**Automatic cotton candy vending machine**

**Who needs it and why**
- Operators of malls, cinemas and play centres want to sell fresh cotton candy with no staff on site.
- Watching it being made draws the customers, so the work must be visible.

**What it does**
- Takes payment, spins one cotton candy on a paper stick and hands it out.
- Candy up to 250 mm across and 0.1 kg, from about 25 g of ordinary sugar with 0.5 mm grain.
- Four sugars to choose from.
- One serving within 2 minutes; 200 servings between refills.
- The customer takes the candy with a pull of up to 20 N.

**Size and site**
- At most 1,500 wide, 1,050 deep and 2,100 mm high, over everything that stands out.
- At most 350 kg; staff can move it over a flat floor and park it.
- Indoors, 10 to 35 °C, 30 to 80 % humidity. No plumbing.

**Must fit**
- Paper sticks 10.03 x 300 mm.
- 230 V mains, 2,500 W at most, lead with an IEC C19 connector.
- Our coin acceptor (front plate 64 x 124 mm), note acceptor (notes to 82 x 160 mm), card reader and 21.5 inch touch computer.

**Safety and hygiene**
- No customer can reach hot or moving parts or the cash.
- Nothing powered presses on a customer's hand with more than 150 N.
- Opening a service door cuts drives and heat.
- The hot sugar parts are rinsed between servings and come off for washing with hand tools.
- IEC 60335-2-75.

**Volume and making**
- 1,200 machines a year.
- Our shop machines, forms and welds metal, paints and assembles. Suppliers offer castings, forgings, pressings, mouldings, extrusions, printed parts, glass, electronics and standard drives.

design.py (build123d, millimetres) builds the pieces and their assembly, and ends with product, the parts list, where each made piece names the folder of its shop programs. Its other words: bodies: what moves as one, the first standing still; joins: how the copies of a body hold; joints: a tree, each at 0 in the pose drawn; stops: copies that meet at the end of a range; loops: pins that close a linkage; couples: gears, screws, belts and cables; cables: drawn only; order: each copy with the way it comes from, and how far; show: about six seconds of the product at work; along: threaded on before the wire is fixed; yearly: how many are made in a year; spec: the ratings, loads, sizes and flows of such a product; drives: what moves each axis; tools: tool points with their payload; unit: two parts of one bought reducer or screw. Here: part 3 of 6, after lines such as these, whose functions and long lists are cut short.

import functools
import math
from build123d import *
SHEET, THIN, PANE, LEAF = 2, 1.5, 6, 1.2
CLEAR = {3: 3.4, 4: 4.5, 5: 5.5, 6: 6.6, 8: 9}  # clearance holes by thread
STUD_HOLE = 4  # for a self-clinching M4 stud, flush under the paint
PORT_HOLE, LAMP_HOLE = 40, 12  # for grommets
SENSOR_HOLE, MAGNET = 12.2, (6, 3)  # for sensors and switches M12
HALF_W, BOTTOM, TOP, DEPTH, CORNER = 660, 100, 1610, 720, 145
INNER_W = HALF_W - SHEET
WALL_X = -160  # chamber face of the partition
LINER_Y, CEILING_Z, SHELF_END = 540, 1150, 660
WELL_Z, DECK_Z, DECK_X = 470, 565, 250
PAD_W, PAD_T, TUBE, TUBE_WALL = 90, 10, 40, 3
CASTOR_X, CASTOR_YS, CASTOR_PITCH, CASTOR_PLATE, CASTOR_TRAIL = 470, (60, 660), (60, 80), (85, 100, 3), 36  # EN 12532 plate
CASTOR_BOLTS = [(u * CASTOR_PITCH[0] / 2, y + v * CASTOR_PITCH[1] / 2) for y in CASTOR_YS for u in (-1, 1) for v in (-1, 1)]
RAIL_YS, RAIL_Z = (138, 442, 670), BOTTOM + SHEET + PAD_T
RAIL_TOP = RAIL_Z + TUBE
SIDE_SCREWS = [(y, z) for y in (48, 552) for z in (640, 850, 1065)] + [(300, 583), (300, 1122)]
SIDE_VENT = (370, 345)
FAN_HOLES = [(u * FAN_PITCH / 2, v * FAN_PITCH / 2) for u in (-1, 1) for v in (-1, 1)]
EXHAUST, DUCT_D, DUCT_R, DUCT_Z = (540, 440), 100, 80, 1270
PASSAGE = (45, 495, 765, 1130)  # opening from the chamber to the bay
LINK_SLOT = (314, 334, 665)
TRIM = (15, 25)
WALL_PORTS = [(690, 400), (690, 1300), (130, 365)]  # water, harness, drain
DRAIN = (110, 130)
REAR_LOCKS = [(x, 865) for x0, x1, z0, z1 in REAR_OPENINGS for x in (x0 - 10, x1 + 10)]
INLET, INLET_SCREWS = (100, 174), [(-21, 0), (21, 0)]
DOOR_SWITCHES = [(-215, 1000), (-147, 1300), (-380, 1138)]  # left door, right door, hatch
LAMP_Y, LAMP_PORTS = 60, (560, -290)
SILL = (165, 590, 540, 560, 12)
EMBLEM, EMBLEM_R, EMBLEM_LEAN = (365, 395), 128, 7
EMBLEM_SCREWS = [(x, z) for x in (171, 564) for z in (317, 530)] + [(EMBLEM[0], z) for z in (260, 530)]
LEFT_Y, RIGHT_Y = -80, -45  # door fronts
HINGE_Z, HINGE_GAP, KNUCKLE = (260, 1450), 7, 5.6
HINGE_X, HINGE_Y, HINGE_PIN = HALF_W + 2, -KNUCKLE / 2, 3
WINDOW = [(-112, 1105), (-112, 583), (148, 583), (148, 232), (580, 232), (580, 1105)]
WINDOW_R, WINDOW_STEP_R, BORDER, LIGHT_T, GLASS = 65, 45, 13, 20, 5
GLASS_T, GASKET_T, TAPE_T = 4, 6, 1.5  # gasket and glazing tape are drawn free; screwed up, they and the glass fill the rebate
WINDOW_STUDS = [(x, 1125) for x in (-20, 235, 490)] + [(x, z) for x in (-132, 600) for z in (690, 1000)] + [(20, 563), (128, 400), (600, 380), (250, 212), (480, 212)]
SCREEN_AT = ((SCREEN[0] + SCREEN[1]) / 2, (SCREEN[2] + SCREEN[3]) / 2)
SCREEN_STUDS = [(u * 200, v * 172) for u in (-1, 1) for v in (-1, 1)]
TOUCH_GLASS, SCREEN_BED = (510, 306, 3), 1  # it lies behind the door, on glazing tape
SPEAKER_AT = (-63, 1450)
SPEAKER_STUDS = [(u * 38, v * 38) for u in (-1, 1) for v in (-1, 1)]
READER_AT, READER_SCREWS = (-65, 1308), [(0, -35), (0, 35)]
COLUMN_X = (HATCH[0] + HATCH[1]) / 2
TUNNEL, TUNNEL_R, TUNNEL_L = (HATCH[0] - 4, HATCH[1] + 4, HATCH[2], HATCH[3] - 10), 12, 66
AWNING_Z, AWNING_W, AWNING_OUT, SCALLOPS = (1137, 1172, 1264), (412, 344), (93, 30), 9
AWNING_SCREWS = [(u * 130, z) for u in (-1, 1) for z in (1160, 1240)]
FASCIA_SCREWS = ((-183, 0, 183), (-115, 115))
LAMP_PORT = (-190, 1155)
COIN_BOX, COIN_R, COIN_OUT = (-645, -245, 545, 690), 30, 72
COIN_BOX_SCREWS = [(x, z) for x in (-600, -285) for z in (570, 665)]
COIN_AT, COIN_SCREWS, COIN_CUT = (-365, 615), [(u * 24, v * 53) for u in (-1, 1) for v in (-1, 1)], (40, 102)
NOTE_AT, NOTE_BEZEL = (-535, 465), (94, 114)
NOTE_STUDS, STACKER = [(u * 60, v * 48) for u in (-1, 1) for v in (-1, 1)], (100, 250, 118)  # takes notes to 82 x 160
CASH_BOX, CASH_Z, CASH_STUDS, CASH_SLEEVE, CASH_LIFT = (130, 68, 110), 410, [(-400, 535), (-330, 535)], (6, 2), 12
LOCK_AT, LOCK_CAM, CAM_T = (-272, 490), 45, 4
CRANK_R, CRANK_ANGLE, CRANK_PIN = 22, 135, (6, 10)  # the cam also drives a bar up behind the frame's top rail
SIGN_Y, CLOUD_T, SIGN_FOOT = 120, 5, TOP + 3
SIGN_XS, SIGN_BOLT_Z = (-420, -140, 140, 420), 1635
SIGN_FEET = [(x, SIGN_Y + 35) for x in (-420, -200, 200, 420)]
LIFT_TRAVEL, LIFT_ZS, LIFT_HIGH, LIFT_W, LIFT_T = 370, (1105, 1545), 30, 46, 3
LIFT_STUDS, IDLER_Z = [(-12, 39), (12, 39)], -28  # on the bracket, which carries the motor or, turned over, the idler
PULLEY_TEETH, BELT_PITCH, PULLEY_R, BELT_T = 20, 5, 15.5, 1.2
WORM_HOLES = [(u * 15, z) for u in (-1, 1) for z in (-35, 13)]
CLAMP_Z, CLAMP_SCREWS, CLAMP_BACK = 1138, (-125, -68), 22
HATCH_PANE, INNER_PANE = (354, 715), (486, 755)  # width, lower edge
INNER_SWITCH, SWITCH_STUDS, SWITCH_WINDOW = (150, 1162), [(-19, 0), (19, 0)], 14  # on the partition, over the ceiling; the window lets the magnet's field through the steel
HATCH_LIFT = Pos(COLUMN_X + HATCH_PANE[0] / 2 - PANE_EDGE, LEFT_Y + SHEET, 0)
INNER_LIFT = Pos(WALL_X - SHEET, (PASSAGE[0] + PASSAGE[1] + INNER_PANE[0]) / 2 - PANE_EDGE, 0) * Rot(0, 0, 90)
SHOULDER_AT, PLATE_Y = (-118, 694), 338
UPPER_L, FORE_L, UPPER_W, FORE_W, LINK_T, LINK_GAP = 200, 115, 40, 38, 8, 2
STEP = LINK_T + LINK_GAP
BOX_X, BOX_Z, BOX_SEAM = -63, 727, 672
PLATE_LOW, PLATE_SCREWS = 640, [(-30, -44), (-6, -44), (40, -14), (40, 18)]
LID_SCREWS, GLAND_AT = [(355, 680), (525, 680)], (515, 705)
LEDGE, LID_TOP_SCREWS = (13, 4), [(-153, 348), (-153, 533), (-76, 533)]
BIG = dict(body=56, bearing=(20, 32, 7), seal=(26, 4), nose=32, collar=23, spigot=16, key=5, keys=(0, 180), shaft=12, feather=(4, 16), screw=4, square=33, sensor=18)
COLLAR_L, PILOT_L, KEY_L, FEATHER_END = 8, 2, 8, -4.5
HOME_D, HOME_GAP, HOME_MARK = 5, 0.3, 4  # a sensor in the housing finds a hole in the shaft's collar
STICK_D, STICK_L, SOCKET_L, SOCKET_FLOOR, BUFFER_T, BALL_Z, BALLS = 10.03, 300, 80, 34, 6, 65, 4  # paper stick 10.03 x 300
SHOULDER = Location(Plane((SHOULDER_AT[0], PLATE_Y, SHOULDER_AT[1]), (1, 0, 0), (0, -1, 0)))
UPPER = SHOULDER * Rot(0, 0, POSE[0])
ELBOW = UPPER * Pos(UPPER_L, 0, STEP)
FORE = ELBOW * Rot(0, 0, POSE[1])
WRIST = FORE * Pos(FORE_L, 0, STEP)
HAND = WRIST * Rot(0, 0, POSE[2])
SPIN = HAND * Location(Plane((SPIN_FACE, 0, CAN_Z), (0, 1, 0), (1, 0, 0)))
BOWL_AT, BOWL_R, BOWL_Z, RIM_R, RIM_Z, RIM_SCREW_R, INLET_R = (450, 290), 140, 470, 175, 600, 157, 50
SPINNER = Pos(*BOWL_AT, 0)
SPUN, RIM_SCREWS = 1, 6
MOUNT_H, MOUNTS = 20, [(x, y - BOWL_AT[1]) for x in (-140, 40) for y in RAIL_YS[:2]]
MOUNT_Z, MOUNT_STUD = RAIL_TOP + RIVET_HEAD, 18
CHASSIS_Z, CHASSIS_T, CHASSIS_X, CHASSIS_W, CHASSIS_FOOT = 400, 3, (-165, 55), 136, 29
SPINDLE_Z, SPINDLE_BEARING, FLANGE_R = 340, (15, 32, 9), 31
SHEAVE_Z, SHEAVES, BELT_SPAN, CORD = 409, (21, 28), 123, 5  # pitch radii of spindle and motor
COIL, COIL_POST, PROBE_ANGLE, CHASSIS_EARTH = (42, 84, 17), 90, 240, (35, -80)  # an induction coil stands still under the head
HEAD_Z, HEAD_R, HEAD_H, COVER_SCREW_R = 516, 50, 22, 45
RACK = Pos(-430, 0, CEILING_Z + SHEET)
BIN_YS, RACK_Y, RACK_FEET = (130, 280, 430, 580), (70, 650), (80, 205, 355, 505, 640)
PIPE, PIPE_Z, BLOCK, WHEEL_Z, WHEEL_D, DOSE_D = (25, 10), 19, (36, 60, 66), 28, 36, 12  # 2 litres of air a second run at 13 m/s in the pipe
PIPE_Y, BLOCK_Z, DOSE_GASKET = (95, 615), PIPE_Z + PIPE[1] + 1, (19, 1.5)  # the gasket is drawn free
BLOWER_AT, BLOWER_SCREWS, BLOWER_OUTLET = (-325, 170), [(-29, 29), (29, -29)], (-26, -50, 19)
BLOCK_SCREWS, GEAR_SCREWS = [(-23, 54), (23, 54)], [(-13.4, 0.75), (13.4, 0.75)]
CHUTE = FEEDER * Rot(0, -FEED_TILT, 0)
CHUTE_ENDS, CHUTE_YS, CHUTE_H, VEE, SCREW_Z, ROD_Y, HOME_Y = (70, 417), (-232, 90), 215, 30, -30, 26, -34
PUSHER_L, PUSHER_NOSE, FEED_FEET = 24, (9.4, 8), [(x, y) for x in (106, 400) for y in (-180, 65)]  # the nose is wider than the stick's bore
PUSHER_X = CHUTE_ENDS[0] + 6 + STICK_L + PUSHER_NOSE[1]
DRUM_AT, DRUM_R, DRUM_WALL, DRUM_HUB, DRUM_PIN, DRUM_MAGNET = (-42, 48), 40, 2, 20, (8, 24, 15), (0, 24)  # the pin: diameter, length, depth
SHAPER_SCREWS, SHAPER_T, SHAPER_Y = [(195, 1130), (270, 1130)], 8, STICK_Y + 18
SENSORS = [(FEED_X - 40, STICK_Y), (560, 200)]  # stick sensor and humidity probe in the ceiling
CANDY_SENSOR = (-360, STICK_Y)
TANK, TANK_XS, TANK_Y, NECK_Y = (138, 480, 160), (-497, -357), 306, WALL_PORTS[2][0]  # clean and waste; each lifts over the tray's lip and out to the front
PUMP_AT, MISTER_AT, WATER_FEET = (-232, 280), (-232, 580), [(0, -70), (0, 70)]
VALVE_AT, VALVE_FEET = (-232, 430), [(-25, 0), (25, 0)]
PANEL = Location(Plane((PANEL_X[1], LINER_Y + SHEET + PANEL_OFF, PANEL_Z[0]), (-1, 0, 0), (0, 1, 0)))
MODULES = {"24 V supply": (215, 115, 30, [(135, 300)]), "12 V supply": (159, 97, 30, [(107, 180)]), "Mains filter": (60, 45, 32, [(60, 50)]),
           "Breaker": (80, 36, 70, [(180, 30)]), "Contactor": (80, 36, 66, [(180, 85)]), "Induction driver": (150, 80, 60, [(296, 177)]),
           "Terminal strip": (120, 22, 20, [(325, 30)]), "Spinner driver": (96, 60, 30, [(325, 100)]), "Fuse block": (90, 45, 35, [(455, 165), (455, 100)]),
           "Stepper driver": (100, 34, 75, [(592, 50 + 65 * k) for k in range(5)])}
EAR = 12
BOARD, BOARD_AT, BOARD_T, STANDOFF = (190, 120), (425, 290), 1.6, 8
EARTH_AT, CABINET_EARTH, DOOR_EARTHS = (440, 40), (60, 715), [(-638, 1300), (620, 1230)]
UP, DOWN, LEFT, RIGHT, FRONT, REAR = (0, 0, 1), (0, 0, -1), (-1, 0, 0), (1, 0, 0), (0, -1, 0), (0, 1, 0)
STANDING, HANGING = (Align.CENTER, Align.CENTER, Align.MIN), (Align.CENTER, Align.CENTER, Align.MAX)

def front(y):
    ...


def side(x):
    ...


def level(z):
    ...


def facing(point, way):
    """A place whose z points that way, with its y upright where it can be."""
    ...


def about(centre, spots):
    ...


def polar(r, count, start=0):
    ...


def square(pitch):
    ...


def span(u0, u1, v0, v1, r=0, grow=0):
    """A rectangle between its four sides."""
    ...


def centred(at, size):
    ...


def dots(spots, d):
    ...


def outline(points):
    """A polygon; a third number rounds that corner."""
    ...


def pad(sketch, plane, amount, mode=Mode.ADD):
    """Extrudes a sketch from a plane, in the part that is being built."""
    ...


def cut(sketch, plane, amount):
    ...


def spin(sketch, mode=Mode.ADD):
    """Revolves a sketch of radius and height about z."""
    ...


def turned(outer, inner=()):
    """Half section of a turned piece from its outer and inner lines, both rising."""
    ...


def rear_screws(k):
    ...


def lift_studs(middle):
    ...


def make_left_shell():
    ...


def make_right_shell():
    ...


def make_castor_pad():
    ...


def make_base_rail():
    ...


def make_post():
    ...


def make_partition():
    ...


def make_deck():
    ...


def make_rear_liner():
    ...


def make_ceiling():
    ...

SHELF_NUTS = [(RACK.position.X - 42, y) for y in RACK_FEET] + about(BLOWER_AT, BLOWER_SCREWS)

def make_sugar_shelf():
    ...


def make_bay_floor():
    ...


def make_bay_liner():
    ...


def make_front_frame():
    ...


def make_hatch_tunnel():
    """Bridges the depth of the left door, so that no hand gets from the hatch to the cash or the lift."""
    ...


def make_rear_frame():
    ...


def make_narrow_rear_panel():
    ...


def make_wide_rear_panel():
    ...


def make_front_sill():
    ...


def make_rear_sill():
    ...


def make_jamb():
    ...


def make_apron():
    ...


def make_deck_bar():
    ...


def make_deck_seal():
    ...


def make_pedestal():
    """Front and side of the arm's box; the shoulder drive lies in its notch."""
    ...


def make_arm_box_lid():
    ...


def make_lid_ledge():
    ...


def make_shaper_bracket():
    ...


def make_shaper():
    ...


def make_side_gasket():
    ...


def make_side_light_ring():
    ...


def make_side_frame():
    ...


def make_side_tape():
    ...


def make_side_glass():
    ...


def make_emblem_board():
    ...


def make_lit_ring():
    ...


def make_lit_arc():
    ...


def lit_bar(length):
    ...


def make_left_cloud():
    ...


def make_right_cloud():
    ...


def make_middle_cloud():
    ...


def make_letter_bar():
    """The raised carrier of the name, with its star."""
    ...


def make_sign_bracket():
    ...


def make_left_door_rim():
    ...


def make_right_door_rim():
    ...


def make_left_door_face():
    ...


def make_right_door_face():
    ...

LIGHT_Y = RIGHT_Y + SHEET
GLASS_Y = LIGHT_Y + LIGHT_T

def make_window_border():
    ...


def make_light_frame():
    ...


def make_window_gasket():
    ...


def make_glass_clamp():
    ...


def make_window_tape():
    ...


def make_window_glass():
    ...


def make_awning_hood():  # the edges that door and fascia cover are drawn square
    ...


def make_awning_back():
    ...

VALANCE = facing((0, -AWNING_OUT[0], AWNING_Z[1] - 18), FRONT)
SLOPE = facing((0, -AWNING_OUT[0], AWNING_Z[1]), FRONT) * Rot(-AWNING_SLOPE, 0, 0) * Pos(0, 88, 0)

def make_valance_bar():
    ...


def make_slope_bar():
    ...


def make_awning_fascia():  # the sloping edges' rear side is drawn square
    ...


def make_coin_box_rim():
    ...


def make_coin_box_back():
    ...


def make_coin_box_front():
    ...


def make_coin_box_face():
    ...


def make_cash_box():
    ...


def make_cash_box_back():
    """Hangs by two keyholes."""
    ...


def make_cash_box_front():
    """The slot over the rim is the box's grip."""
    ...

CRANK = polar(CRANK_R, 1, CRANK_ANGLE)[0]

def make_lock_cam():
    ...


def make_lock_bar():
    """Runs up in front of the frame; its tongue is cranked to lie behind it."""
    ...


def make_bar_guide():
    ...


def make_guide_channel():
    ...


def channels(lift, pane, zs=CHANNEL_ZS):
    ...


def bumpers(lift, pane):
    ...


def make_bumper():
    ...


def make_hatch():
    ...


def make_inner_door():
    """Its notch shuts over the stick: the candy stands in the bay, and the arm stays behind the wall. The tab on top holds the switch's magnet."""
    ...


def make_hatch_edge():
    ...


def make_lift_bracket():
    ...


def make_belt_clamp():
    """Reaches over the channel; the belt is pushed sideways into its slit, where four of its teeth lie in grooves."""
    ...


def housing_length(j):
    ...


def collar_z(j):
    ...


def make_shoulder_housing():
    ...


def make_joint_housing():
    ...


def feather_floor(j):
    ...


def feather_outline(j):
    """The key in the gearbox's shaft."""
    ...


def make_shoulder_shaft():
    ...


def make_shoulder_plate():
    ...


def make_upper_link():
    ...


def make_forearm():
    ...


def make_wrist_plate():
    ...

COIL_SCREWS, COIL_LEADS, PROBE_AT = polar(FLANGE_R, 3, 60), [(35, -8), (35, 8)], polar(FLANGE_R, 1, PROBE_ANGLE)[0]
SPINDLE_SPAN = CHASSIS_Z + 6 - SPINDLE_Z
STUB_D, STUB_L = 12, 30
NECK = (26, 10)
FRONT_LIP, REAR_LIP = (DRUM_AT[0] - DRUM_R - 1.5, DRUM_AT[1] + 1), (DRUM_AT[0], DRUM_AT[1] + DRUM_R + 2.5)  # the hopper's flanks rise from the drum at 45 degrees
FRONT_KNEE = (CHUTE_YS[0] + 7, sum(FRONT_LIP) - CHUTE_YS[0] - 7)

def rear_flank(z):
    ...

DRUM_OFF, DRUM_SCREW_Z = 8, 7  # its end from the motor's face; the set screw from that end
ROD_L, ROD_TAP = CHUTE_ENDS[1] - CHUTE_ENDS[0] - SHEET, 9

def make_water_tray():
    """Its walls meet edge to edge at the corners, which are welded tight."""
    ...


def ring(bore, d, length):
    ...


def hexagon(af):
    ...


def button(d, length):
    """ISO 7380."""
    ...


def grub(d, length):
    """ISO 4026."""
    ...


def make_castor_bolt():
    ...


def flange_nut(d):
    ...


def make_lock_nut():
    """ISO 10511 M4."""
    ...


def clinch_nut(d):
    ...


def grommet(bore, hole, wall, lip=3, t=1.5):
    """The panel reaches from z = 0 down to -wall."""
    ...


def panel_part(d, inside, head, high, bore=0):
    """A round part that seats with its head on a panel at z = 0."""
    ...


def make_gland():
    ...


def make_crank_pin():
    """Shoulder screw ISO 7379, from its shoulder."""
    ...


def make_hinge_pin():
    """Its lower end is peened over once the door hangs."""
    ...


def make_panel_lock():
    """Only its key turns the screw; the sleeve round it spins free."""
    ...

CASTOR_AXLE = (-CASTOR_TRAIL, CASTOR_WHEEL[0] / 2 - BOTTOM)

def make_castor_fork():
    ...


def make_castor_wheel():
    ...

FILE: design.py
def hinge_leaf(moving):
    """Leaf of a loose-pin piano hinge along z; the door's leaf is cranked into its rim."""
    length, r, inside = HINGE_Z[1] - HINGE_Z[0], KNUCKLE / 2, INNER_W - HINGE_X
    pitch = length / 17
    blade = span(inside - LEAF, inside, -22, -r - 0.3) if moving else span(-22, -r - 0.3, r - LEAF, r)
    neck = outline([(inside - LEAF, -r - 1.3), (inside - LEAF, -r), (-1.5, 0), (0, -r), (inside, -r - 1.3)]) if moving else span(-4, 0, r - LEAF, r)
    with BuildPart() as leaf:
        pad(blade, level(-length / 2), length)
        for k in range(moving, 17, 2):
            pad(dots([(0, 0)], KNUCKLE) + neck, level(k * pitch + 0.1 * (k > 0) - length / 2), pitch - 0.1 * (k > 0) - 0.1 * (k < 16))
        Cylinder(HINGE_PIN / 2 + 0.04, length, mode=Mode.SUBTRACT)
    return leaf.part


def door_switch(nose):
    with BuildPart() as switch:
        spin(turned([(6, -28), (6, 0), (8, 0), (8, 8), (4, 8), (4, nose)]))
    return switch.part


def make_inner_door_switch():
    with BuildPart() as switch:
        pad(span(-26, 26, -8, 8, 2) - dots(SWITCH_STUDS, CLEAR[4]), level(0), 3)
        pad(span(-12, 12, -8, 8), level(0), 10)
    return switch.part


def motor_body(w, z0, z1):
    c = w / 9
    pad(outline([p for u, v in ((1, 1), (-1, 1), (-1, -1), (1, -1)) for p in [(u * w / 2, v * (w / 2 - c)), (u * (w / 2 - c), v * w / 2)][::u * v]]), level(z0), z1 - z0)


def d_shaft(d, z0, z1, flat):
    """A shaft with a flat toward +x on its last length."""
    pad(dots([(0, 0)], d), level(z0), z1 - z0)
    cut(span(d / 2 - (1 if d > 6 else 0.5), d, -d, d), level(z1), -flat)


def gearbox_case(drive):
    """Planetary gearbox; z = 0 is its face on the joint housing."""
    j, length = drive[:2]
    with BuildPart() as case:
        r, pilot = j["body"] / 2, j["bearing"][1] / 2 - 0.02
        spin(turned([(r, -length), (r, 0), (pilot, 0), (pilot, PILOT_L - 0.1)],
                    [(r - 7, -length), (r - 7, -11), (j["shaft"] / 2 + 0.05, -11), (j["shaft"] / 2 + 0.05, 0.5), (pilot - 1.5, 0.5), (pilot - 1.5, PILOT_L - 0.1)]))
        cut(dots(square(j["square"]), j["screw"]), level(0), -9)
    return case.part


def gearbox_output(drive):
    """Planet carrier and output shaft."""
    j, length = drive[:2]
    with BuildPart() as output:
        pad(dots([(0, 0)], j["shaft"]), level(-12), housing_length(j) + 9)
        pad(Pos(0, housing_length(j)) * feather_outline(j), side(feather_floor(j)), j["feather"][0])
        pad(dots([(0, 0)], j["body"] - 16), level(-11.1), -4)
        pad(dots(polar(j["body"] / 4 - 3, 3), j["body"] / 2 - 11.4 - 3 * (j is BIG)), level(-15), 17 - length)
    return output.part


def stepper_case(w, length, back, front_holes=(), pilot=0):
    """Stator, end caps and encoder; z = 0 is the flange."""
    with BuildPart() as case:
        motor_body(w, -length, 0)
        if pilot:
            Cylinder(pilot / 2 - 0.02, PILOT_L, align=STANDING)
            cut(dots([(0, 0)], pilot - 4), level(PILOT_L), -1)
        cut(dots([(0, 0)], 0.55 * w), level(-6), 20 - length)
        cut(dots([(0, 0)], 5.1 + 3 * (w > 50)), level(PILOT_L), 10 - length)
        if back:
            cut(dots(back, 3), level(-length), 7)
        if front_holes:
            cut(dots(front_holes, 3 + (w > 50)), level(0), -6)
    return case.part


def stepper_rotor(w, length, out, flat=0):
    with BuildPart() as rotor:
        d = 5 + 3 * (w > 50)
        d_shaft(d, 12.2 - length, out, flat) if flat else pad(dots([(0, 0)], d), level(12.2 - length), out + length - 12.2)
        pad(dots([(0, 0)], 0.55 * w - 0.5), level(-6.1), 20.2 - length)
    return rotor.part


def gearbox_at(joint, drive):
    return joint * Pos(0, 0, -housing_length(drive[0]))


def motor_at(joint, drive):
    return gearbox_at(joint, drive) * Pos(0, 0, -drive[1])


def bearings_at(joint, j):
    return [joint * Pos(0, 0, collar_z(j) + z) for z in (-COLLAR_L / 2 - j["bearing"][2], COLLAR_L / 2)]


def make_feed_screw():
    with BuildPart() as screw:
        add(stepper_rotor(42, 58, 1))
        pad(dots([(0, 0)], 8), level(PILOT_L + 0.2), ROD_L + 6)
        pad(dots([(0, 0)], 5), level(0), PILOT_L + 1)
    return screw.part


def make_feed_nut():
    with BuildPart() as nut:
        pad(dots([(0, 0)], 22) - dots([(0, -8), (0, 8)], 3.5), level(0), 3.5)
        pad(dots([(0, 0)], 10.2), level(0), -11)
        Hole(4)
    return nut.part


def make_worm_motor():
    with BuildPart() as motor:
        pad(span(-20, 20, -40, 18, 3), level(0), -33)
        pad(dots([(0, -16.5)], 31.5), front(-40), 52)
        Cylinder(6.5, 1, align=STANDING)
        cut(dots(WORM_HOLES, 4), level(0), -6)
        cut(dots([(0, 0)], 8.1), level(1), -26)
    return motor.part


def output_shaft(d, inside, out):
    with BuildPart() as shaft:
        d_shaft(d, -inside, out, out - 6)
    return shaft.part


def timing_wheel(bore, hub):
    """T5 pulley of 20 teeth; z = 0 is its outer flange."""
    with BuildPart() as wheel:
        with BuildSketch(level(1)):
            Circle(PULLEY_R)
            with PolarLocations(PULLEY_R, PULLEY_TEETH):
                Rectangle(2.5, 2.6, mode=Mode.SUBTRACT)
        extrude(amount=11)
        for z in (0, 12):
            pad(dots([(0, 0)], 36), level(z), 1)
        if hub:
            pad(dots([(0, 0)], 22), level(13), 7)
            cut(dots([(0, 16.5)], 4), side(0), -11)
        Hole(bore / 2)
    return wheel.part


def make_idler_axle():
    with BuildPart() as axle:
        spin(turned([(7, -2.6), (7, -0.1), (4, -0.1), (4, 13.1), (7, 13.1), (7, 22), (3, 22), (3, 33)]))
    return axle.part


def make_lift_belt():
    with BuildPart() as belt:
        with BuildSketch():
            with Locations((0, (LIFT_ZS[1] - LIFT_ZS[0]) / 2)):
                SlotCenterToCenter(LIFT_ZS[1] - LIFT_ZS[0], 2 * (PULLEY_R + BELT_T), rotation=90)
                SlotCenterToCenter(LIFT_ZS[1] - LIFT_ZS[0], 2 * PULLEY_R, rotation=90, mode=Mode.SUBTRACT)
        extrude(amount=10)
    return belt.part


def on_lift(lift, z, out, x=0):
    return lift * facing((x, out, z), REAR)


def make_round_belt():
    small, large = SHEAVES
    lean = math.asin((large - small) / BELT_SPAN)
    a, b = (small * math.sin(lean), small * math.cos(lean)), (large * math.sin(lean) - BELT_SPAN, large * math.cos(lean))
    with BuildPart() as belt:
        with BuildLine() as path:
            Line(b, a)
            ThreePointArc(a, (small, 0), (a[0], -a[1]))
            Line((a[0], -a[1]), (b[0], -b[1]))
            ThreePointArc((b[0], -b[1]), (-BELT_SPAN - large, 0), b)
        with BuildSketch(Plane((*b, 0), z_dir=(a[0] - b[0], a[1] - b[1], 0))):
            Circle(CORD / 2)
        sweep(path=path.wire())
    return belt.part


def make_gear_motor():
    with BuildPart() as motor:
        pad(dots([(0, -7)], 37), level(0), -26.5)
        pad(dots([(0, -7)], 34.5), level(0), -57)
        Cylinder(6, 6, align=STANDING)
        cut(dots(GEAR_SCREWS, 3), level(0), -4)
        cut(dots([(0, 0)], 6.1), level(6), -16)
    return motor.part


def make_mount():
    with BuildPart() as mount:
        spin(turned([(3, -MOUNT_STUD), (3, 0), (10, 0), (10, MOUNT_H), (3, MOUNT_H), (3, MOUNT_H + MOUNT_STUD)]))
    return mount.part


def make_induction_coil():
    bore, d, high = COIL
    with BuildPart() as coil:
        pad(dots([(0, 0)], d) - dots([(0, 0)], bore) - dots([PROBE_AT], 8), level(0), high)
        cut(dots(COIL_SCREWS, 4), level(0), 7)
        pad(dots(COIL_LEADS, 6), level(0), -6)
    return coil.part


def make_sugar_bin():
    with BuildPart() as hopper:
        r = NECK[0] / 2 - 0.05
        spin(turned([(r, 0), (r, NECK[1] + 4), (70, 90), (70, 300)], [(r - 2, 0), (r - 2, NECK[1] + 5), (68, 91), (68, 300)]))
        pad(span(r, 45, -9, 9, 2), level(NECK[1] + 3), 3)  # the slide's handle, pulled open
    return hopper.part


def make_bin_lid():
    with BuildPart() as lid:
        spin(turned([(72, -10), (72, 2), (12, 2), (12, 10)], [(70.1, -10), (70.1, 0), (0, 0), (0, 10)]))
    return lid.part


def make_blower():
    x, y, z = BLOWER_OUTLET
    with BuildPart() as blower:
        Cylinder(35, 2 * z, align=STANDING)
        pad(Rot(0, 0, -45) * span(-47, 47, -6, 6, 5) - dots(BLOWER_SCREWS, CLEAR[4]), level(0), 3)
        pad(dots([(x, z)], STUB_D), front(0), -y)
        cut(dots([(x, z)], STUB_D - 2), front(0), -y)
        cut(dots([(0, 0)], 60), level(z - 8), 16)
        cut(dots([(0, 0)], 20), level(z), z)
    return blower.part


def make_stick_pack():
    """The fill of sticks, as it lies on the hopper's flanks over the drum."""
    top = CHUTE_H - 10
    with BuildPart() as pack:
        pad(outline([FRONT_LIP, FRONT_KNEE, (FRONT_KNEE[0], top), rear_flank(top)]) - dots([DRUM_AT], 2 * DRUM_R + 6) - dots([FRONT_KNEE], 4), side(0), STICK_L)
    return pack.part


def make_tank():
    w, l, h = TANK
    with BuildPart() as room:
        with Locations((0, 0, 2)):
            Box(w - 4, l - 4, h - 4, align=STANDING)
        fillet(room.edges(), 16)
    with BuildPart() as tank:
        Box(w, l, h, align=STANDING)
        fillet(tank.edges(), 18)
        pad(dots([(0, NECK_Y - TANK_Y)], 50), level(h), 22)
        pad(span(-130, 10, h - 20, h + 45, 20) - span(-115, -5, h - 20, h + 30, 8), side(-12), 24)  # handle
        add(room.part, mode=Mode.SUBTRACT)
        cut(dots([(0, NECK_Y - TANK_Y)], 16), level(h + 22), -30)
    return tank.part


def make_rinse_valve():
    with BuildPart() as valve:
        pad(span(-33, 33, -15, 15, 5) - dots(VALVE_FEET, CLEAR[4]), level(0), 3)
        pad(span(-15, 15, -15, 15, 4), level(0), 65)
        pad(dots([(0, 18)], 14), front(-28), -56)
    return valve.part


def footed(w, l, h, barrel=False):
    with BuildPart() as unit:
        pad(span(-25, 25, -80, 80, 5) - dots(WATER_FEET, CLEAR[4]), level(0), 3)
        pad(dots([(0, h / 2 + 2)], h), front(-l / 2), -l) if barrel else pad(span(-w / 2, w / 2, -l / 2, l / 2, 10), level(0), h)
        pad(dots([(0, 0)], 10), level(h), 15)
    return unit.part


def module(name):
    """A cased unit with an ear at each end and a row of terminals."""
    l, w, h, spots = MODULES[name]
    with BuildPart() as unit:
        pad(span(-l / 2 - EAR, l / 2 + EAR, -w / 2, w / 2, 2) - dots([(u * (l + EAR) / 2, 0) for u in (-1, 1)], CLEAR[4]), level(0), 2)
        Box(l, w, h, align=STANDING)
        with Locations((0, -w / 2 + 5, h)):
            with GridLocations(9.5, 0, min(int(l / 11), 8), 1):
                Box(7, 8, 8, mode=Mode.SUBTRACT)
    return unit.part


def make_fan_frame():
    with BuildPart() as frame:
        pad(span(-60, 60, -60, 60, 6) - dots([(0, 0)], 115.6) - dots(FAN_HOLES, CLEAR[4]), level(0), 25)
        pad(span(-58, 58, -2, 2) + span(-2, 2, -58, 58) + dots([(0, 0)], 42), level(0), 3)
        Cylinder(4, 20, align=STANDING)
    return frame.part


def make_fan_rotor():
    with BuildPart() as rotor:
        pad(dots([(0, 0)], 42), level(3.5), 20)
        with PolarLocations(38, 7):
            with Locations(Pos(0, 0, 13.5) * Rot(35, 0, 0)):
                Box(37, 22, 1.2)
        cut(dots([(0, 0)], 8.1), level(0), 20.1)
    return rotor.part


def make_filter():
    """The fan's screws hold its guard; the mat unclips from below."""
    with BuildPart() as mat:
        pad(span(-64, 64, -64, 64, 6) - dots(FAN_HOLES, CLEAR[4]), level(0), 6)
        cut(dots(FAN_HOLES, 10), level(3), 3)
    return mat.part


def make_exhaust_duct():
    """From the fan's outlet to the slots in the rear panel."""
    rise, run = DUCT_Z - CEILING_Z - SHEET - 25, DEPTH - 0.5 - EXHAUST[1]
    with BuildPart() as duct:
        with BuildLine(Plane.YZ) as path:
            FilletPolyline((0, 0), (0, rise), (run, rise), radius=DUCT_R)
        with BuildSketch():
            Circle(DUCT_D / 2 + 1.5)
            Circle(DUCT_D / 2, mode=Mode.SUBTRACT)
        sweep(path=path.wire())
        pad(span(-60, 60, -60, 60, 6) - dots(FAN_HOLES, CLEAR[4]) - dots([(0, 0)], DUCT_D), level(0), 3)
    return duct.part


def make_inlet():
    with BuildPart() as inlet:
        pad(span(-26.5, 26.5, -17, 17, 5) - dots(INLET_SCREWS, CLEAR[3]), level(0), 3)
        pad(span(-16, 16, -12, 12, 2), level(0), -24)
        cut(span(-14.5, 14.5, -10.5, 10.5, 4), level(3), -21)
    return inlet.part


def make_screen_case():
    with BuildPart() as case:
        pad(span(-262, 262, -160, 160, 4), level(0), -38)
        cut(centred((0, 0), [size + 3 for size in TOUCH_GLASS]), level(0), -TOUCH_GLASS[2] - SCREEN_BED)
        for x, y in SCREEN_STUDS:
            pad(span(x - 12, x + 12, y - 15, y + 15, 3) - dots([(x, y)], CLEAR[4]), level(0), -2)
    return case.part


def make_screen_glass():
    with BuildPart() as glass:
        pad(centred((0, 0), TOUCH_GLASS), level(-SCREEN_BED), -TOUCH_GLASS[2])
    return glass.part


def make_screen_tape():
    with BuildPart() as tape:
        pad(centred((0, 0), TOUCH_GLASS) - centred((0, 0), [size - 24 for size in TOUCH_GLASS]), level(-SCREEN_BED), TAPE_T)
    return tape.part


def make_speaker():
    with BuildPart() as speaker:
        pad(span(-46, 46, -46, 46, 8) - dots(SPEAKER_STUDS, CLEAR[4]), level(0), -2)
        spin(turned([(25, -34), (25, -20), (20, -20), (44, -2)]))
        spin(turned([(12, -16), (42, 0)]), Mode.SUBTRACT)
    return speaker.part


def make_card_reader():
    with BuildPart() as reader:
        pad(span(-42, 42, -51, 51, 4), level(0), 40)
        pad(span(-40, 40, -48, 48, 10), level(40), 22)
        chamfer(reader.edges().group_by(Axis.Z)[-1], 5)
        cut(span(-28, 28, -5, 36, 3), level(62), -1)
        cut(span(-28, 28, -32, -29), level(62), -20)
        cut(dots(READER_SCREWS, 4), level(0), 8)
    return reader.part


def make_coin_acceptor():
    with BuildPart() as acceptor:
        pad(span(-32, 32, -62, 62, 4) - dots(COIN_SCREWS, CLEAR[4]), level(0), 3)
        pad(span(-19, 19, -50, 50), level(0), -125)
        pad(dots([(0, 32)], 40) + span(-17, 17, -8, 6, 3), level(3), 6)
        pad(span(-12, 12, -48, -16, 4), level(3), 14)
        cut(span(-1.5, 1.5, 17, 47) + span(-3, 3, -44, -20), level(17), -30)
    return acceptor.part


def make_note_acceptor():
    """The bezel stands through the door; head and stacker hang behind it."""
    (x, y), (w, h, d) = (size / 2 for size in NOTE_BEZEL), STACKER
    with BuildPart() as acceptor:
        pad(span(-x, x, -y, y, 3), level(-SHEET), 20 + SHEET)
        pad(outline([(y, 0), (y, 30), (35, 52), (8, 52), (8, 0)]), side(-x), 2 * x)
        pad(span(-x, x, -y, y, 3), level(-SHEET), 60, Mode.INTERSECT)
        pad(span(-70, 70, -y - 5, y + 5, 4) - dots(NOTE_STUDS, CLEAR[4]), level(-SHEET), -2)
        pad(span(-w / 2, w / 2, y - h, y, 3), level(-SHEET), -d)
        cut(span(-42, 42, 18, 21), level(52), -30)
    return acceptor.part


def make_lock_body():
    with BuildPart() as body:
        pad(span(-18, 18, -36, 36, 4), level(0), 10)
        chamfer(body.edges().group_by(Axis.Z)[-1], 2)
        pad(dots([(0, 0)], 19) & span(-10, 10, -8, 8), level(0), -20)
        Hole(6.55)
    return body.part


def make_lock_plug():
    reach = SHEET - LEFT_Y
    with BuildPart() as plug:
        pad(dots([(0, 0)], 13), level(12), -reach - 12)
        pad(span(-4, 4, -4, 4), level(-reach), -CAM_T)
        pad(span(-62, 10, -32, -6, 3) + dots([(0, -2)], 24), level(10.1), 8)
        cut(span(-1.1, 1.1, -4, 4), level(18.1), -12)
        cut(dots([(0, 0)], 4), level(-reach - CAM_T), 10)
    return plug.part


def thin_nut(d, af):
    with BuildPart() as nut:
        pad(hexagon(af) - dots([(0, 0)], d), level(0), 3)
    return nut.part


def light_strip(length, width=10, high=3):
    with BuildPart() as strip:
        Box(length, width, high, align=STANDING)
    return strip.part


# ---- Places of the copies
HERE = Location()
AWNING = Pos(COLUMN_X, LEFT_Y, 0)
LEFT_BACK, RIGHT_BACK = LEFT_Y + SHEET, RIGHT_Y + SHEET
EMBLEM_FACE = facing((EMBLEM[0], -3, EMBLEM[1]), FRONT) * Rot(0, 0, EMBLEM_LEAN)
CASTORS = [Pos(u * CASTOR_X, y, BOTTOM) for u in (-1, 1) for y in CASTOR_YS]
HINGES = [Pos(u * HINGE_X, HINGE_Y, sum(HINGE_Z) / 2) * Rot(0, 90 - 90 * u, 0) for u in (-1, 1)]
LOCK = facing((LOCK_AT[0], LEFT_Y, LOCK_AT[1]), FRONT)
CAM = LOCK * Pos(0, 0, LEFT_Y - SHEET)
SCREEN_FACE = facing((SCREEN_AT[0], RIGHT_BACK, SCREEN_AT[1]), FRONT)
FANS = [Pos(*EXHAUST, CEILING_Z + SHEET), facing((INNER_W, *SIDE_VENT), LEFT)]
CAN = SPIN * Pos(0, 0, LINK_T) * Rot(0, 180, 0)
COVER_TURN = Pos(0, 0, -0.5) * Rot(180, 0, 90)
SPINNER_MOTOR = SPINNER * Pos(-BELT_SPAN, 0, CHASSIS_Z - CHASSIS_T)
COIL_SEAT = SPINNER * Pos(0, 0, SPINDLE_Z + SPINDLE_SPAN + COIL_POST)
HEAD = SPINNER * Pos(0, 0, HEAD_Z)
GEAR_MOTORS = [RACK * facing((-BLOCK[0] / 2 - SHEET, y, BLOCK_Z + WHEEL_Z), RIGHT) for y in BIN_YS]
BINS = [RACK * Pos(0, y, BLOCK_Z + BLOCK[2] - NECK[1]) for y in BIN_YS]
FEED_MOTOR = CHUTE * facing((CHUTE_ENDS[1] + SHEET, 0, SCREW_Z), LEFT)
FEED_NUT = CHUTE * facing((PUSHER_X + PUSHER_L, 0, SCREW_Z), RIGHT)
DRUM_MOTOR = CHUTE * facing((CHUTE_ENDS[1] + 2 * SHEET, *DRUM_AT), LEFT)
DRUM = DRUM_MOTOR * Pos(0, 0, DRUM_OFF)
FEED_SENSORS = [CHUTE * facing((CHUTE_ENDS[1], HOME_Y, SCREW_Z), LEFT), DRUM_MOTOR * Pos(*DRUM_MAGNET, SHEET)]
BLOWER = Pos(*BLOWER_AT, CEILING_Z + SHEET)
PIPE_ENDS = [RACK * facing((0, y, PIPE_Z + PIPE[1] / 2), out) for y, out in zip(PIPE_Y, (FRONT, REAR))]
# Earth studs, each on the bare face that its tag lies on: electrical plate, cabinet, spinner chassis, left door, right door
EARTHS = [PANEL * Pos(*EARTH_AT, 0), facing((CABINET_EARTH[0], LINER_Y + SHEET, CABINET_EARTH[1]), REAR), SPINNER * Pos(*CHASSIS_EARTH, CHASSIS_Z),
          *[facing((x, y, z), REAR) for (x, z), y in zip(DOOR_EARTHS, (LEFT_BACK, RIGHT_BACK))]]
BOARD_FACE = PANEL * Pos(*BOARD_AT, STANDOFF)


def placed(piece, places):
    return [place * piece for place in places]


def on_front(spots, y, way=FRONT):
    return [facing((x, y, z), way) for x, z in spots]


def on_side(spots, x, way):
    return [facing((x, y, z), way) for y, z in spots]


def on(place, spots, z, way=UP):
    return [place * facing((x, y, z), way) for x, y in spots]


def radial(place, r, z, angle=0):
    """A set screw whose top lies at that radius."""
    return place * Rot(0, 0, angle) * facing((r, 0, z), RIGHT)


def home_sensor(joint, j):
    """From its face, outward."""
    return joint * facing((0, -j["collar"] / 2 - HOME_GAP, collar_z(j)), FRONT)


def lift_motor(lift):
    return lift * facing((0, LIFT_HIGH, LIFT_ZS[1]), FRONT)


def lift_brackets(lift):
    return [lift * Pos(0, 0, LIFT_ZS[1]), lift * Pos(0, 0, LIFT_ZS[0] + IDLER_Z) * Rot(0, 180, 0)]


def on_lifts(out):
    return [on_lift(lift, z, out, x) for lift in (HATCH_LIFT, INNER_LIFT) for x, z in lift_studs(0)]


if __name__ == "__main__":
    assembly = Compound(children=[
        HERE * make_left_shell(),  # Left shell-1
        HERE * make_right_shell(),  # Right shell-1
        HERE * make_partition(),  # Partition-1
        HERE * make_deck(),  # Deck-1
        HERE * make_rear_liner(),  # Rear liner-1
        HERE * make_ceiling(),  # Ceiling-1

        HERE * make_sugar_shelf(),  # Sugar shelf-1
        HERE * make_bay_floor(),  # Bay floor-1
        HERE * make_bay_liner(),  # Bay liner-1
        HERE * make_front_frame(),  # Front frame-1
        HERE * make_rear_frame(),  # Rear frame-1
        HERE * make_pedestal(),  # Pedestal-1
        HERE * make_shaper_bracket(),  # Shaper bracket-1
        HERE * make_hatch_tunnel(),  # Hatch tunnel-1
        HERE * make_apron(),  # Apron-1
        HERE * make_lid_ledge(),  # Lid ledge-1
        HERE * make_narrow_rear_panel(),  # Narrow rear panel-1
        HERE * make_wide_rear_panel(),  # Wide rear panel-1
        HERE * make_arm_box_lid(),  # Arm box lid-1
        HERE * make_sign_bracket(),  # Sign bracket-1
        *placed(make_castor_pad(), [Pos(u * CASTOR_X, 0, BOTTOM + SHEET) for u in (-1, 1)]),  # Castor pad
        *placed(make_base_rail(), [Pos(0, y, RAIL_Z) for y in RAIL_YS]),  # Base rail
        *placed(make_post(), [Pos(u * (INNER_W - TUBE / 2), DEPTH - SHEET - TUBE / 2, BOTTOM + CORNER) for u in (-1, 1)]),  # Post
        facing((WALL_X + TRIM[0] / 2, PASSAGE[0] - TRIM[1], PASSAGE[2] - TRIM[1] / 2), REAR) * make_front_sill(),  # Front sill-1
        facing((WALL_X + TRIM[0] / 2, LINK_SLOT[1], PASSAGE[2] - TRIM[1] / 2), REAR) * make_rear_sill(),  # Rear sill-1
        *placed(make_jamb(), [Pos(WALL_X + TRIM[0] / 2, y, PASSAGE[2]) for y in (PASSAGE[0] - TRIM[1] / 2, PASSAGE[1] + TRIM[1] / 2)]),  # Jamb
        facing((SILL[0], -SILL[4] / 2, (SILL[2] + SILL[3]) / 2), RIGHT) * make_deck_bar(),  # Deck bar-1
        Pos(0, 0, RAIL_TOP) * make_water_tray(),  # Water tray-1
        HERE * make_deck_seal(),  # Deck seal-1
        *placed(make_castor_fork(), CASTORS),  # Castor fork
        *placed(make_castor_wheel(), [place * facing((0, *CASTOR_AXLE), RIGHT) for place in CASTORS]),  # Castor wheel
        *placed(make_castor_bolt(), [place for u in (-1, 1) for place in on(Pos(u * CASTOR_X, 0, 0), CASTOR_BOLTS, BOTTOM - CASTOR_PLATE[2], DOWN)]),  # Castor bolt, thread lock
        *placed(clinch_nut(4), on(HERE, SIGN_FEET, TOP - SHEET, DOWN)),  # Roof nut
        *placed(clinch_nut(4), on(SPINNER, polar(RIM_SCREW_R, RIM_SCREWS), DECK_Z - SHEET, DOWN)),  # Deck nut
        *placed(clinch_nut(4), on(HERE, SHELF_NUTS, CEILING_Z, DOWN)),  # Shelf nut
        *placed(clinch_nut(4), on_front(EMBLEM_SCREWS, SHEET, REAR)),  # Emblem nut
        *placed(clinch_nut(4), on_front(rear_screws(0) + rear_screws(1), DEPTH - SHEET)),  # Rear panel nut
        *placed(clinch_nut(6), on_front(REAR_LOCKS, DEPTH - SHEET)),  # Panel lock nut
        *placed(clinch_nut(3), on_front(about(INLET, INLET_SCREWS), DEPTH - SHEET)),  # Inlet nut
        *placed(clinch_nut(4), [*on(SHOULDER, PLATE_SCREWS, -SHEET, DOWN), *on_side(LID_SCREWS, BOX_X - 2 * SHEET, LEFT)]),  # Pedestal nut
        *placed(clinch_nut(4), on_front(SHAPER_SCREWS, SHAPER_Y + SHEET, REAR)),  # Shaper nut
        *placed(button(4, 8), on_front(rear_screws(0) + rear_screws(1), DEPTH + SHEET, REAR)),  # Rear panel screw
        *placed(make_panel_lock(), on_front(REAR_LOCKS, DEPTH + SHEET, REAR)),  # Panel lock
        *placed(button(4, 8), [*on_side(LID_SCREWS, BOX_X, RIGHT), *on(HERE, LID_TOP_SCREWS, BOX_Z)]),  # Arm box screw
        facing((BOX_X, *GLAND_AT), RIGHT) * make_gland(),  # Conduit gland-1
        facing((BOX_X - SHEET, *GLAND_AT), LEFT) * thin_nut(20, 24),  # Gland nut-1
        *placed(grommet(32, PORT_HOLE, SHEET, 4, 2.2), [*on_side(WALL_PORTS, WALL_X, RIGHT), *on_front([SHOULDER_AT], LINER_Y + SHEET, REAR)]),  # Wall grommet
        *placed(grommet(8, LAMP_HOLE, SHEET, 2, 2), [*on(HERE, [(x, LAMP_Y) for x in LAMP_PORTS], CEILING_Z + SHEET), AWNING * facing((LAMP_PORT[0], SHEET, LAMP_PORT[1]), REAR)]),  # Lamp grommet
        Pos(*DRAIN, WELL_Z) * grommet(14, 20.2, SHEET),  # Drain-1
        HERE * make_shaper(),  # Shaper-1
        *placed(button(4, 12), on_front(SHAPER_SCREWS, SHAPER_Y - SHAPER_T)),  # Shaper screw
        HERE * make_side_gasket(),  # Side gasket-1
        HERE * make_side_light_ring(),  # Side light ring-1
        HERE * make_side_frame(),  # Side frame-1
        HERE * make_side_glass(),  # Side glass-1
        HERE * make_side_tape(),  # Side glazing tape-1
        *placed(button(4, 16), on_side(SIDE_SCREWS, INNER_W, LEFT)),  # Side window screw
        HERE * make_emblem_board(),  # Emblem board-1
        *placed(button(4, 8), on_front(EMBLEM_SCREWS, -3)),  # Emblem screw
        EMBLEM_FACE * make_lit_ring(),  # Lit ring-1
        *placed(make_lit_arc(), [EMBLEM_FACE * Rot(0, 0, a) for a in (0, 180)]),  # Lit arc
        *placed(lit_bar(210), [EMBLEM_FACE * Rot(0, 0, a) * Pos(0, 36, 0) for a in (0, 180)]),  # Long lit bar
        *placed(lit_bar(70), [EMBLEM_FACE * Rot(0, 0, a) * Pos(-60, 48, 0) for a in (0, 180)]),  # Short lit bar
        facing((250, LAMP_Y, CEILING_Z), DOWN) * light_strip(580),  # Chamber lamp-1
        facing((COLUMN_X, LAMP_Y, CEILING_Z), DOWN) * light_strip(270),  # Bay lamp-1
        facing((*SENSORS[0], CEILING_Z), DOWN) * panel_part(12, 32, 16, 4),  # Stick sensor-1
        facing((*CANDY_SENSOR, CEILING_Z), DOWN) * panel_part(12, 32, 16, 4),  # Candy sensor-1
        facing((*SENSORS[1], CEILING_Z), DOWN) * panel_part(12, 32, 16, 22),  # Humidity probe-1
        facing((DOOR_SWITCHES[0][0], 0, DOOR_SWITCHES[0][1]), FRONT) * door_switch(-LEFT_BACK),  # Left door switch-1
        facing((DOOR_SWITCHES[1][0], 0, DOOR_SWITCHES[1][1]), FRONT) * door_switch(-RIGHT_BACK),  # Right door switch-1
        facing((DOOR_SWITCHES[2][0], 0, DOOR_SWITCHES[2][1]), FRONT) * door_switch(TUNNEL_L),  # Hatch switch-1
        facing((WALL_X, *INNER_SWITCH), RIGHT) * make_inner_door_switch(),  # Inner door switch-1
        *placed(ring(0, STUD_HOLE, 12), on_side(about(INNER_SWITCH, SWITCH_STUDS), WALL_X - SHEET, RIGHT)),  # Inner switch stud
        *placed(flange_nut(4), on_side(about(INNER_SWITCH, SWITCH_STUDS), WALL_X + 3, RIGHT)),  # Inner switch nut
        *placed(thin_nut(12, 17), [*on(HERE, [*SENSORS, CANDY_SENSOR], CEILING_Z + SHEET), *on_front(DOOR_SWITCHES, SHEET, REAR), *[place * facing((0, 0, -SHEET), DOWN) for place in FEED_SENSORS]]),  # Sensor nut
        *placed(make_fan_frame(), FANS),  # Fan frame
        *placed(make_fan_rotor(), FANS),  # Fan rotor
        facing((*EXHAUST, CEILING_Z), DOWN) * make_filter(),  # Exhaust filter-1
        FANS[0] * Pos(0, 0, 25) * make_exhaust_duct(),  # Exhaust duct-1
        *placed(button(4, 40), on(FANS[0], FAN_HOLES, -SHEET - 3, DOWN)),  # Fan screw
        *placed(ring(0, STUD_HOLE, 35), on(FANS[1], FAN_HOLES, -SHEET)),  # Fan stud
        *placed(flange_nut(4), [*on(FANS[1], FAN_HOLES, 25), *on(FANS[0], FAN_HOLES, 28)]),  # Fan nut
        facing((INLET[0], DEPTH, INLET[1]), REAR) * make_inlet(),  # Mains inlet-1
        *placed(button(3, 8), on_front(about(INLET, INLET_SCREWS), DEPTH + 3, REAR)),  # Inlet screw
        HERE * make_left_cloud(),  # Left cloud-1
        HERE * make_middle_cloud(),  # Middle cloud-1
        HERE * make_right_cloud(),  # Right cloud-1
        HERE * make_letter_bar(),  # Letter bar-1
        *placed(button(4, 16), on_front([(x, SIGN_BOLT_Z) for x in SIGN_XS if x != SIGN_XS[1]], SIGN_Y)),  # Cloud screw
        facing((SIGN_XS[1], SIGN_Y + CLOUD_T, SIGN_BOLT_Z), FRONT) * button(4, 10),  # Middle cloud screw-1
        *placed(button(4, 8), on(HERE, SIGN_FEET, TOP + SHEET)),  # Sign screw
        *placed(clinch_nut(4), on_front([(x, SIGN_BOLT_Z) for x in SIGN_XS], SIGN_Y + 2 * CLOUD_T + SHEET, REAR)),  # Cloud nut
        *placed(hinge_leaf(0), HINGES),  # Cabinet leaf
        *placed(make_hinge_pin(), [Pos(u * HINGE_X, HINGE_Y, HINGE_Z[1]) for u in (-1, 1)]),  # Hinge pin
        *placed(hinge_leaf(1), HINGES),  # Door leaf
        HERE * make_left_door_rim(),  # Left door rim-1
        HERE * make_left_door_face(),  # Left door face-1
        AWNING * make_awning_hood(),  # Awning hood-1
        AWNING * make_awning_back(),  # Awning back-1
        AWNING * VALANCE * make_valance_bar(),  # Valance bar-1
        AWNING * SLOPE * make_slope_bar(),  # Slope bar-1
        AWNING * make_awning_fascia(),  # Awning fascia-1
        *placed(button(3, 6), on(AWNING * VALANCE, [(x, 0) for x in FASCIA_SCREWS[0]], LEAF)),  # Valance screw
        *placed(button(3, 6), on(AWNING * SLOPE, [(x, 0) for x in FASCIA_SCREWS[1]], LEAF)),  # Slope screw
        *placed(button(3, 6), on_front(about((COLUMN_X, 0), AWNING_SCREWS), LEFT_BACK, REAR)),  # Awning screw
        *placed(clinch_nut(3), on_front(about((COLUMN_X, 0), AWNING_SCREWS), LEFT_Y - SHEET)),  # Awning nut
        *placed(clinch_nut(3), on(AWNING * VALANCE, [(x, 0) for x in FASCIA_SCREWS[0]], -SHEET, DOWN)),  # Valance nut
        *placed(clinch_nut(3), on(AWNING * SLOPE, [(x, 0) for x in FASCIA_SCREWS[1]], -SHEET, DOWN)),  # Slope nut
        AWNING * facing((0, -SHEET, AWNING_Z[0] + 9), FRONT) * light_strip(300),  # Awning lamp-1
        HERE * make_coin_box_rim(),  # Coin box rim-1
        HERE * make_coin_box_back(),  # Coin box back-1
        HERE * make_coin_box_front(),  # Coin box front-1
        HERE * make_coin_box_face(),  # Coin box face-1
        *placed(button(4, 8), on_front(COIN_BOX_SCREWS, LEFT_BACK, REAR)),  # Coin box screw
        *placed(clinch_nut(4), on_front(COIN_BOX_SCREWS, LEFT_Y - SHEET)),  # Coin box nut
        facing((COIN_AT[0], LEFT_Y - COIN_OUT - 3, COIN_AT[1]), FRONT) * make_coin_acceptor(),  # Coin acceptor-1
        *placed(button(4, 10), on_front(about(COIN_AT, COIN_SCREWS), LEFT_Y - COIN_OUT - 6)),  # Coin acceptor screw
        facing((NOTE_AT[0], LEFT_Y, NOTE_AT[1]), FRONT) * make_note_acceptor(),  # Note acceptor-1
        *placed(ring(0, STUD_HOLE, 12), on_front(about(NOTE_AT, NOTE_STUDS), LEFT_Y, REAR)),  # Note acceptor stud
        *placed(flange_nut(4), on_front(about(NOTE_AT, NOTE_STUDS), LEFT_BACK + 2, REAR)),  # Note acceptor nut
        Pos(COIN_AT[0], LEFT_BACK, CASH_Z) * make_cash_box(),  # Cash box-1
        Pos(COIN_AT[0], LEFT_BACK, CASH_Z) * make_cash_box_back(),  # Cash box back-1
        Pos(COIN_AT[0], LEFT_BACK + THIN + CASH_BOX[1], CASH_Z) * make_cash_box_front(),  # Cash box front-1
        *placed(ring(0, STUD_HOLE, 12), on_front(CASH_STUDS, LEFT_Y, REAR)),  # Cash box stud
        *placed(ring(4.3, *CASH_SLEEVE), on_front(CASH_STUDS, LEFT_BACK, REAR)),  # Cash box sleeve
        *placed(flange_nut(4), on_front(CASH_STUDS, LEFT_BACK + CASH_SLEEVE[1], REAR)),  # Cash box nut
        LOCK * make_lock_body(),  # Lock body-1
        LOCK * make_lock_plug(),  # Lock plug-1
        CAM * make_lock_cam(),  # Lock cam-1
        CAM * Pos(*CRANK, 0) * make_crank_pin(),  # Crank pin, thread lock-1
        CAM * Pos(*CRANK, 0) * ring(CRANK_PIN[0] + 0.2, 10, 4),  # Crank spacer-1
        HERE * make_lock_bar(),  # Lock bar-1
        HERE * make_bar_guide(),  # Bar guide-1
        LOCK * Pos(0, 0, LEFT_Y - SHEET - CAM_T - 0.8) * ring(4.3, 9, 0.8),  # Lock washer-1
        LOCK * facing((0, 0, LEFT_Y - SHEET - CAM_T - 0.8), DOWN) * button(4, 8),  # Lock screw, thread lock-1
        facing((LOCK_AT[0], LEFT_BACK, LOCK_AT[1]), REAR) * thin_nut(19, 24),  # Lock nut-1
        HERE * make_right_door_rim(),  # Right door rim-1
        HERE * make_right_door_face(),  # Right door face-1
        HERE * make_window_border(),  # Window border-1
        HERE * make_light_frame(),  # Light frame-1
        HERE * make_window_gasket(),  # Window gasket-1
        HERE * make_glass_clamp(),  # Glass clamp-1
        HERE * make_window_glass(),  # Window glass-1
        HERE * make_window_tape(),  # Window glazing tape-1
        *placed(ring(0, STUD_HOLE, 35), on_front(WINDOW_STUDS, RIGHT_Y, REAR)),  # Window stud
        *placed(make_lock_nut(), on_front(WINDOW_STUDS, GLASS_Y + GLASS + THIN, REAR)),  # Window nut
        Pos((WINDOW[0][0] + WINDOW[-1][0]) / 2, LIGHT_Y + LIGHT_T / 2, WINDOW[0][1] + 32) * light_strip(540),  # Window lamp-1
        SCREEN_FACE * make_screen_case(),  # Screen case-1
        SCREEN_FACE * make_screen_glass(),  # Screen glass-1
        SCREEN_FACE * make_screen_tape(),  # Screen glazing tape-1
        *placed(ring(0, STUD_HOLE, 12), on_front(about(SCREEN_AT, SCREEN_STUDS), RIGHT_Y, REAR)),  # Screen stud
        *placed(flange_nut(4), on_front(about(SCREEN_AT, SCREEN_STUDS), RIGHT_BACK + 2, REAR)),  # Screen nut
        facing((SPEAKER_AT[0], RIGHT_BACK, SPEAKER_AT[1]), FRONT) * make_speaker(),  # Speaker-1
        *placed(ring(0, STUD_HOLE, 12), on_front(about(SPEAKER_AT, SPEAKER_STUDS), RIGHT_Y, REAR)),  # Speaker stud
        *placed(flange_nut(4), on_front(about(SPEAKER_AT, SPEAKER_STUDS), RIGHT_BACK + 2, REAR)),  # Speaker nut
        facing((READER_AT[0], RIGHT_Y, READER_AT[1]), FRONT) * make_card_reader(),  # Card reader-1
        *placed(button(4, 8), on_front(about(READER_AT, READER_SCREWS), RIGHT_BACK, REAR)),  # Card reader screw
        HATCH_LIFT * make_hatch(),  # Hatch-1
        HATCH_LIFT * make_hatch_edge(),  # Hatch edge-1
        *placed(ring(0, *MAGNET), [*on_front(DOOR_SWITCHES[2:], LEFT_BACK + 2 + PANE), CHUTE * facing((PUSHER_X + PUSHER_L, HOME_Y, SCREW_Z), LEFT), DRUM * Pos(*DRUM_MAGNET, 0), INNER_LIFT * facing((INNER_SWITCH[0] - INNER_LIFT.position.Y, 2, INNER_SWITCH[1]), REAR)]),  # Magnet
        INNER_LIFT * make_inner_door(),  # Inner door-1
        *placed(make_guide_channel(), [*channels(HATCH_LIFT, HATCH_PANE), *channels(INNER_LIFT, INNER_PANE)]),  # Guide channel
        *placed(make_bumper(), [*bumpers(HATCH_LIFT, HATCH_PANE), *bumpers(INNER_LIFT, INNER_PANE)]),  # Bumper
        *placed(make_lift_bracket(), [*lift_brackets(HATCH_LIFT), *lift_brackets(INNER_LIFT)]),  # Lift bracket
        *placed(make_belt_clamp(), [HATCH_LIFT, INNER_LIFT]),  # Belt clamp
        *placed(button(3, 20), [on_lift(lift, CLAMP_Z, CLAMP_BACK, x) for lift in (HATCH_LIFT, INNER_LIFT) for x in CLAMP_SCREWS]),  # Belt clamp screw
        *placed(ring(0, STUD_HOLE, 12), on_lifts(-SHEET)),  # Lift stud
        *placed(flange_nut(4), on_lifts(LIFT_T)),  # Lift nut
        *placed(make_worm_motor(), [lift_motor(lift) for lift in (HATCH_LIFT, INNER_LIFT)]),  # Lift motor
        *placed(output_shaft(8, 24.9, 22), [lift_motor(lift) for lift in (HATCH_LIFT, INNER_LIFT)]),  # Lift motor shaft
        *placed(button(4, 8), [place for lift in (HATCH_LIFT, INNER_LIFT) for place in on(lift_motor(lift), WORM_HOLES, LIFT_T)]),  # Lift motor screw, thread lock
        *placed(timing_wheel(8, True), [on_lift(lift, LIFT_ZS[1], 5) for lift in (HATCH_LIFT, INNER_LIFT)]),  # Drive pulley
        *placed(grub(4, 8), [radial(on_lift(lift, LIFT_ZS[1], 5), 11, 16.5, 180) for lift in (HATCH_LIFT, INNER_LIFT)]),  # Drive pulley screw, thread lock
        *placed(timing_wheel(8.1, False), [on_lift(lift, LIFT_ZS[0], 5) for lift in (HATCH_LIFT, INNER_LIFT)]),  # Idler
        *placed(make_idler_axle(), [on_lift(lift, LIFT_ZS[0], 5) for lift in (HATCH_LIFT, INNER_LIFT)]),  # Idler axle
        *placed(flange_nut(6), [on_lift(lift, LIFT_ZS[0], LIFT_HIGH) for lift in (HATCH_LIFT, INNER_LIFT)]),  # Idler nut
        *placed(make_lift_belt(), [on_lift(lift, LIFT_ZS[0], 6.5) for lift in (HATCH_LIFT, INNER_LIFT)]),  # Lift belt
        SHOULDER * make_shoulder_plate(),  # Shoulder plate-1
        SHOULDER * make_shoulder_housing(),  # Shoulder housing-1
        UPPER * make_shoulder_shaft(),  # Shoulder shaft-1
        UPPER * Pos(0, 0, STEP) * make_upper_link(),  # Upper link-1
        FORE * Pos(0, 0, STEP) * make_forearm(),  # Forearm-1
        HAND * Pos(0, 0, STEP) * make_wrist_plate(),  # Wrist plate-1
        *placed(make_joint_housing(), [ELBOW, WRIST]),  # Joint housing
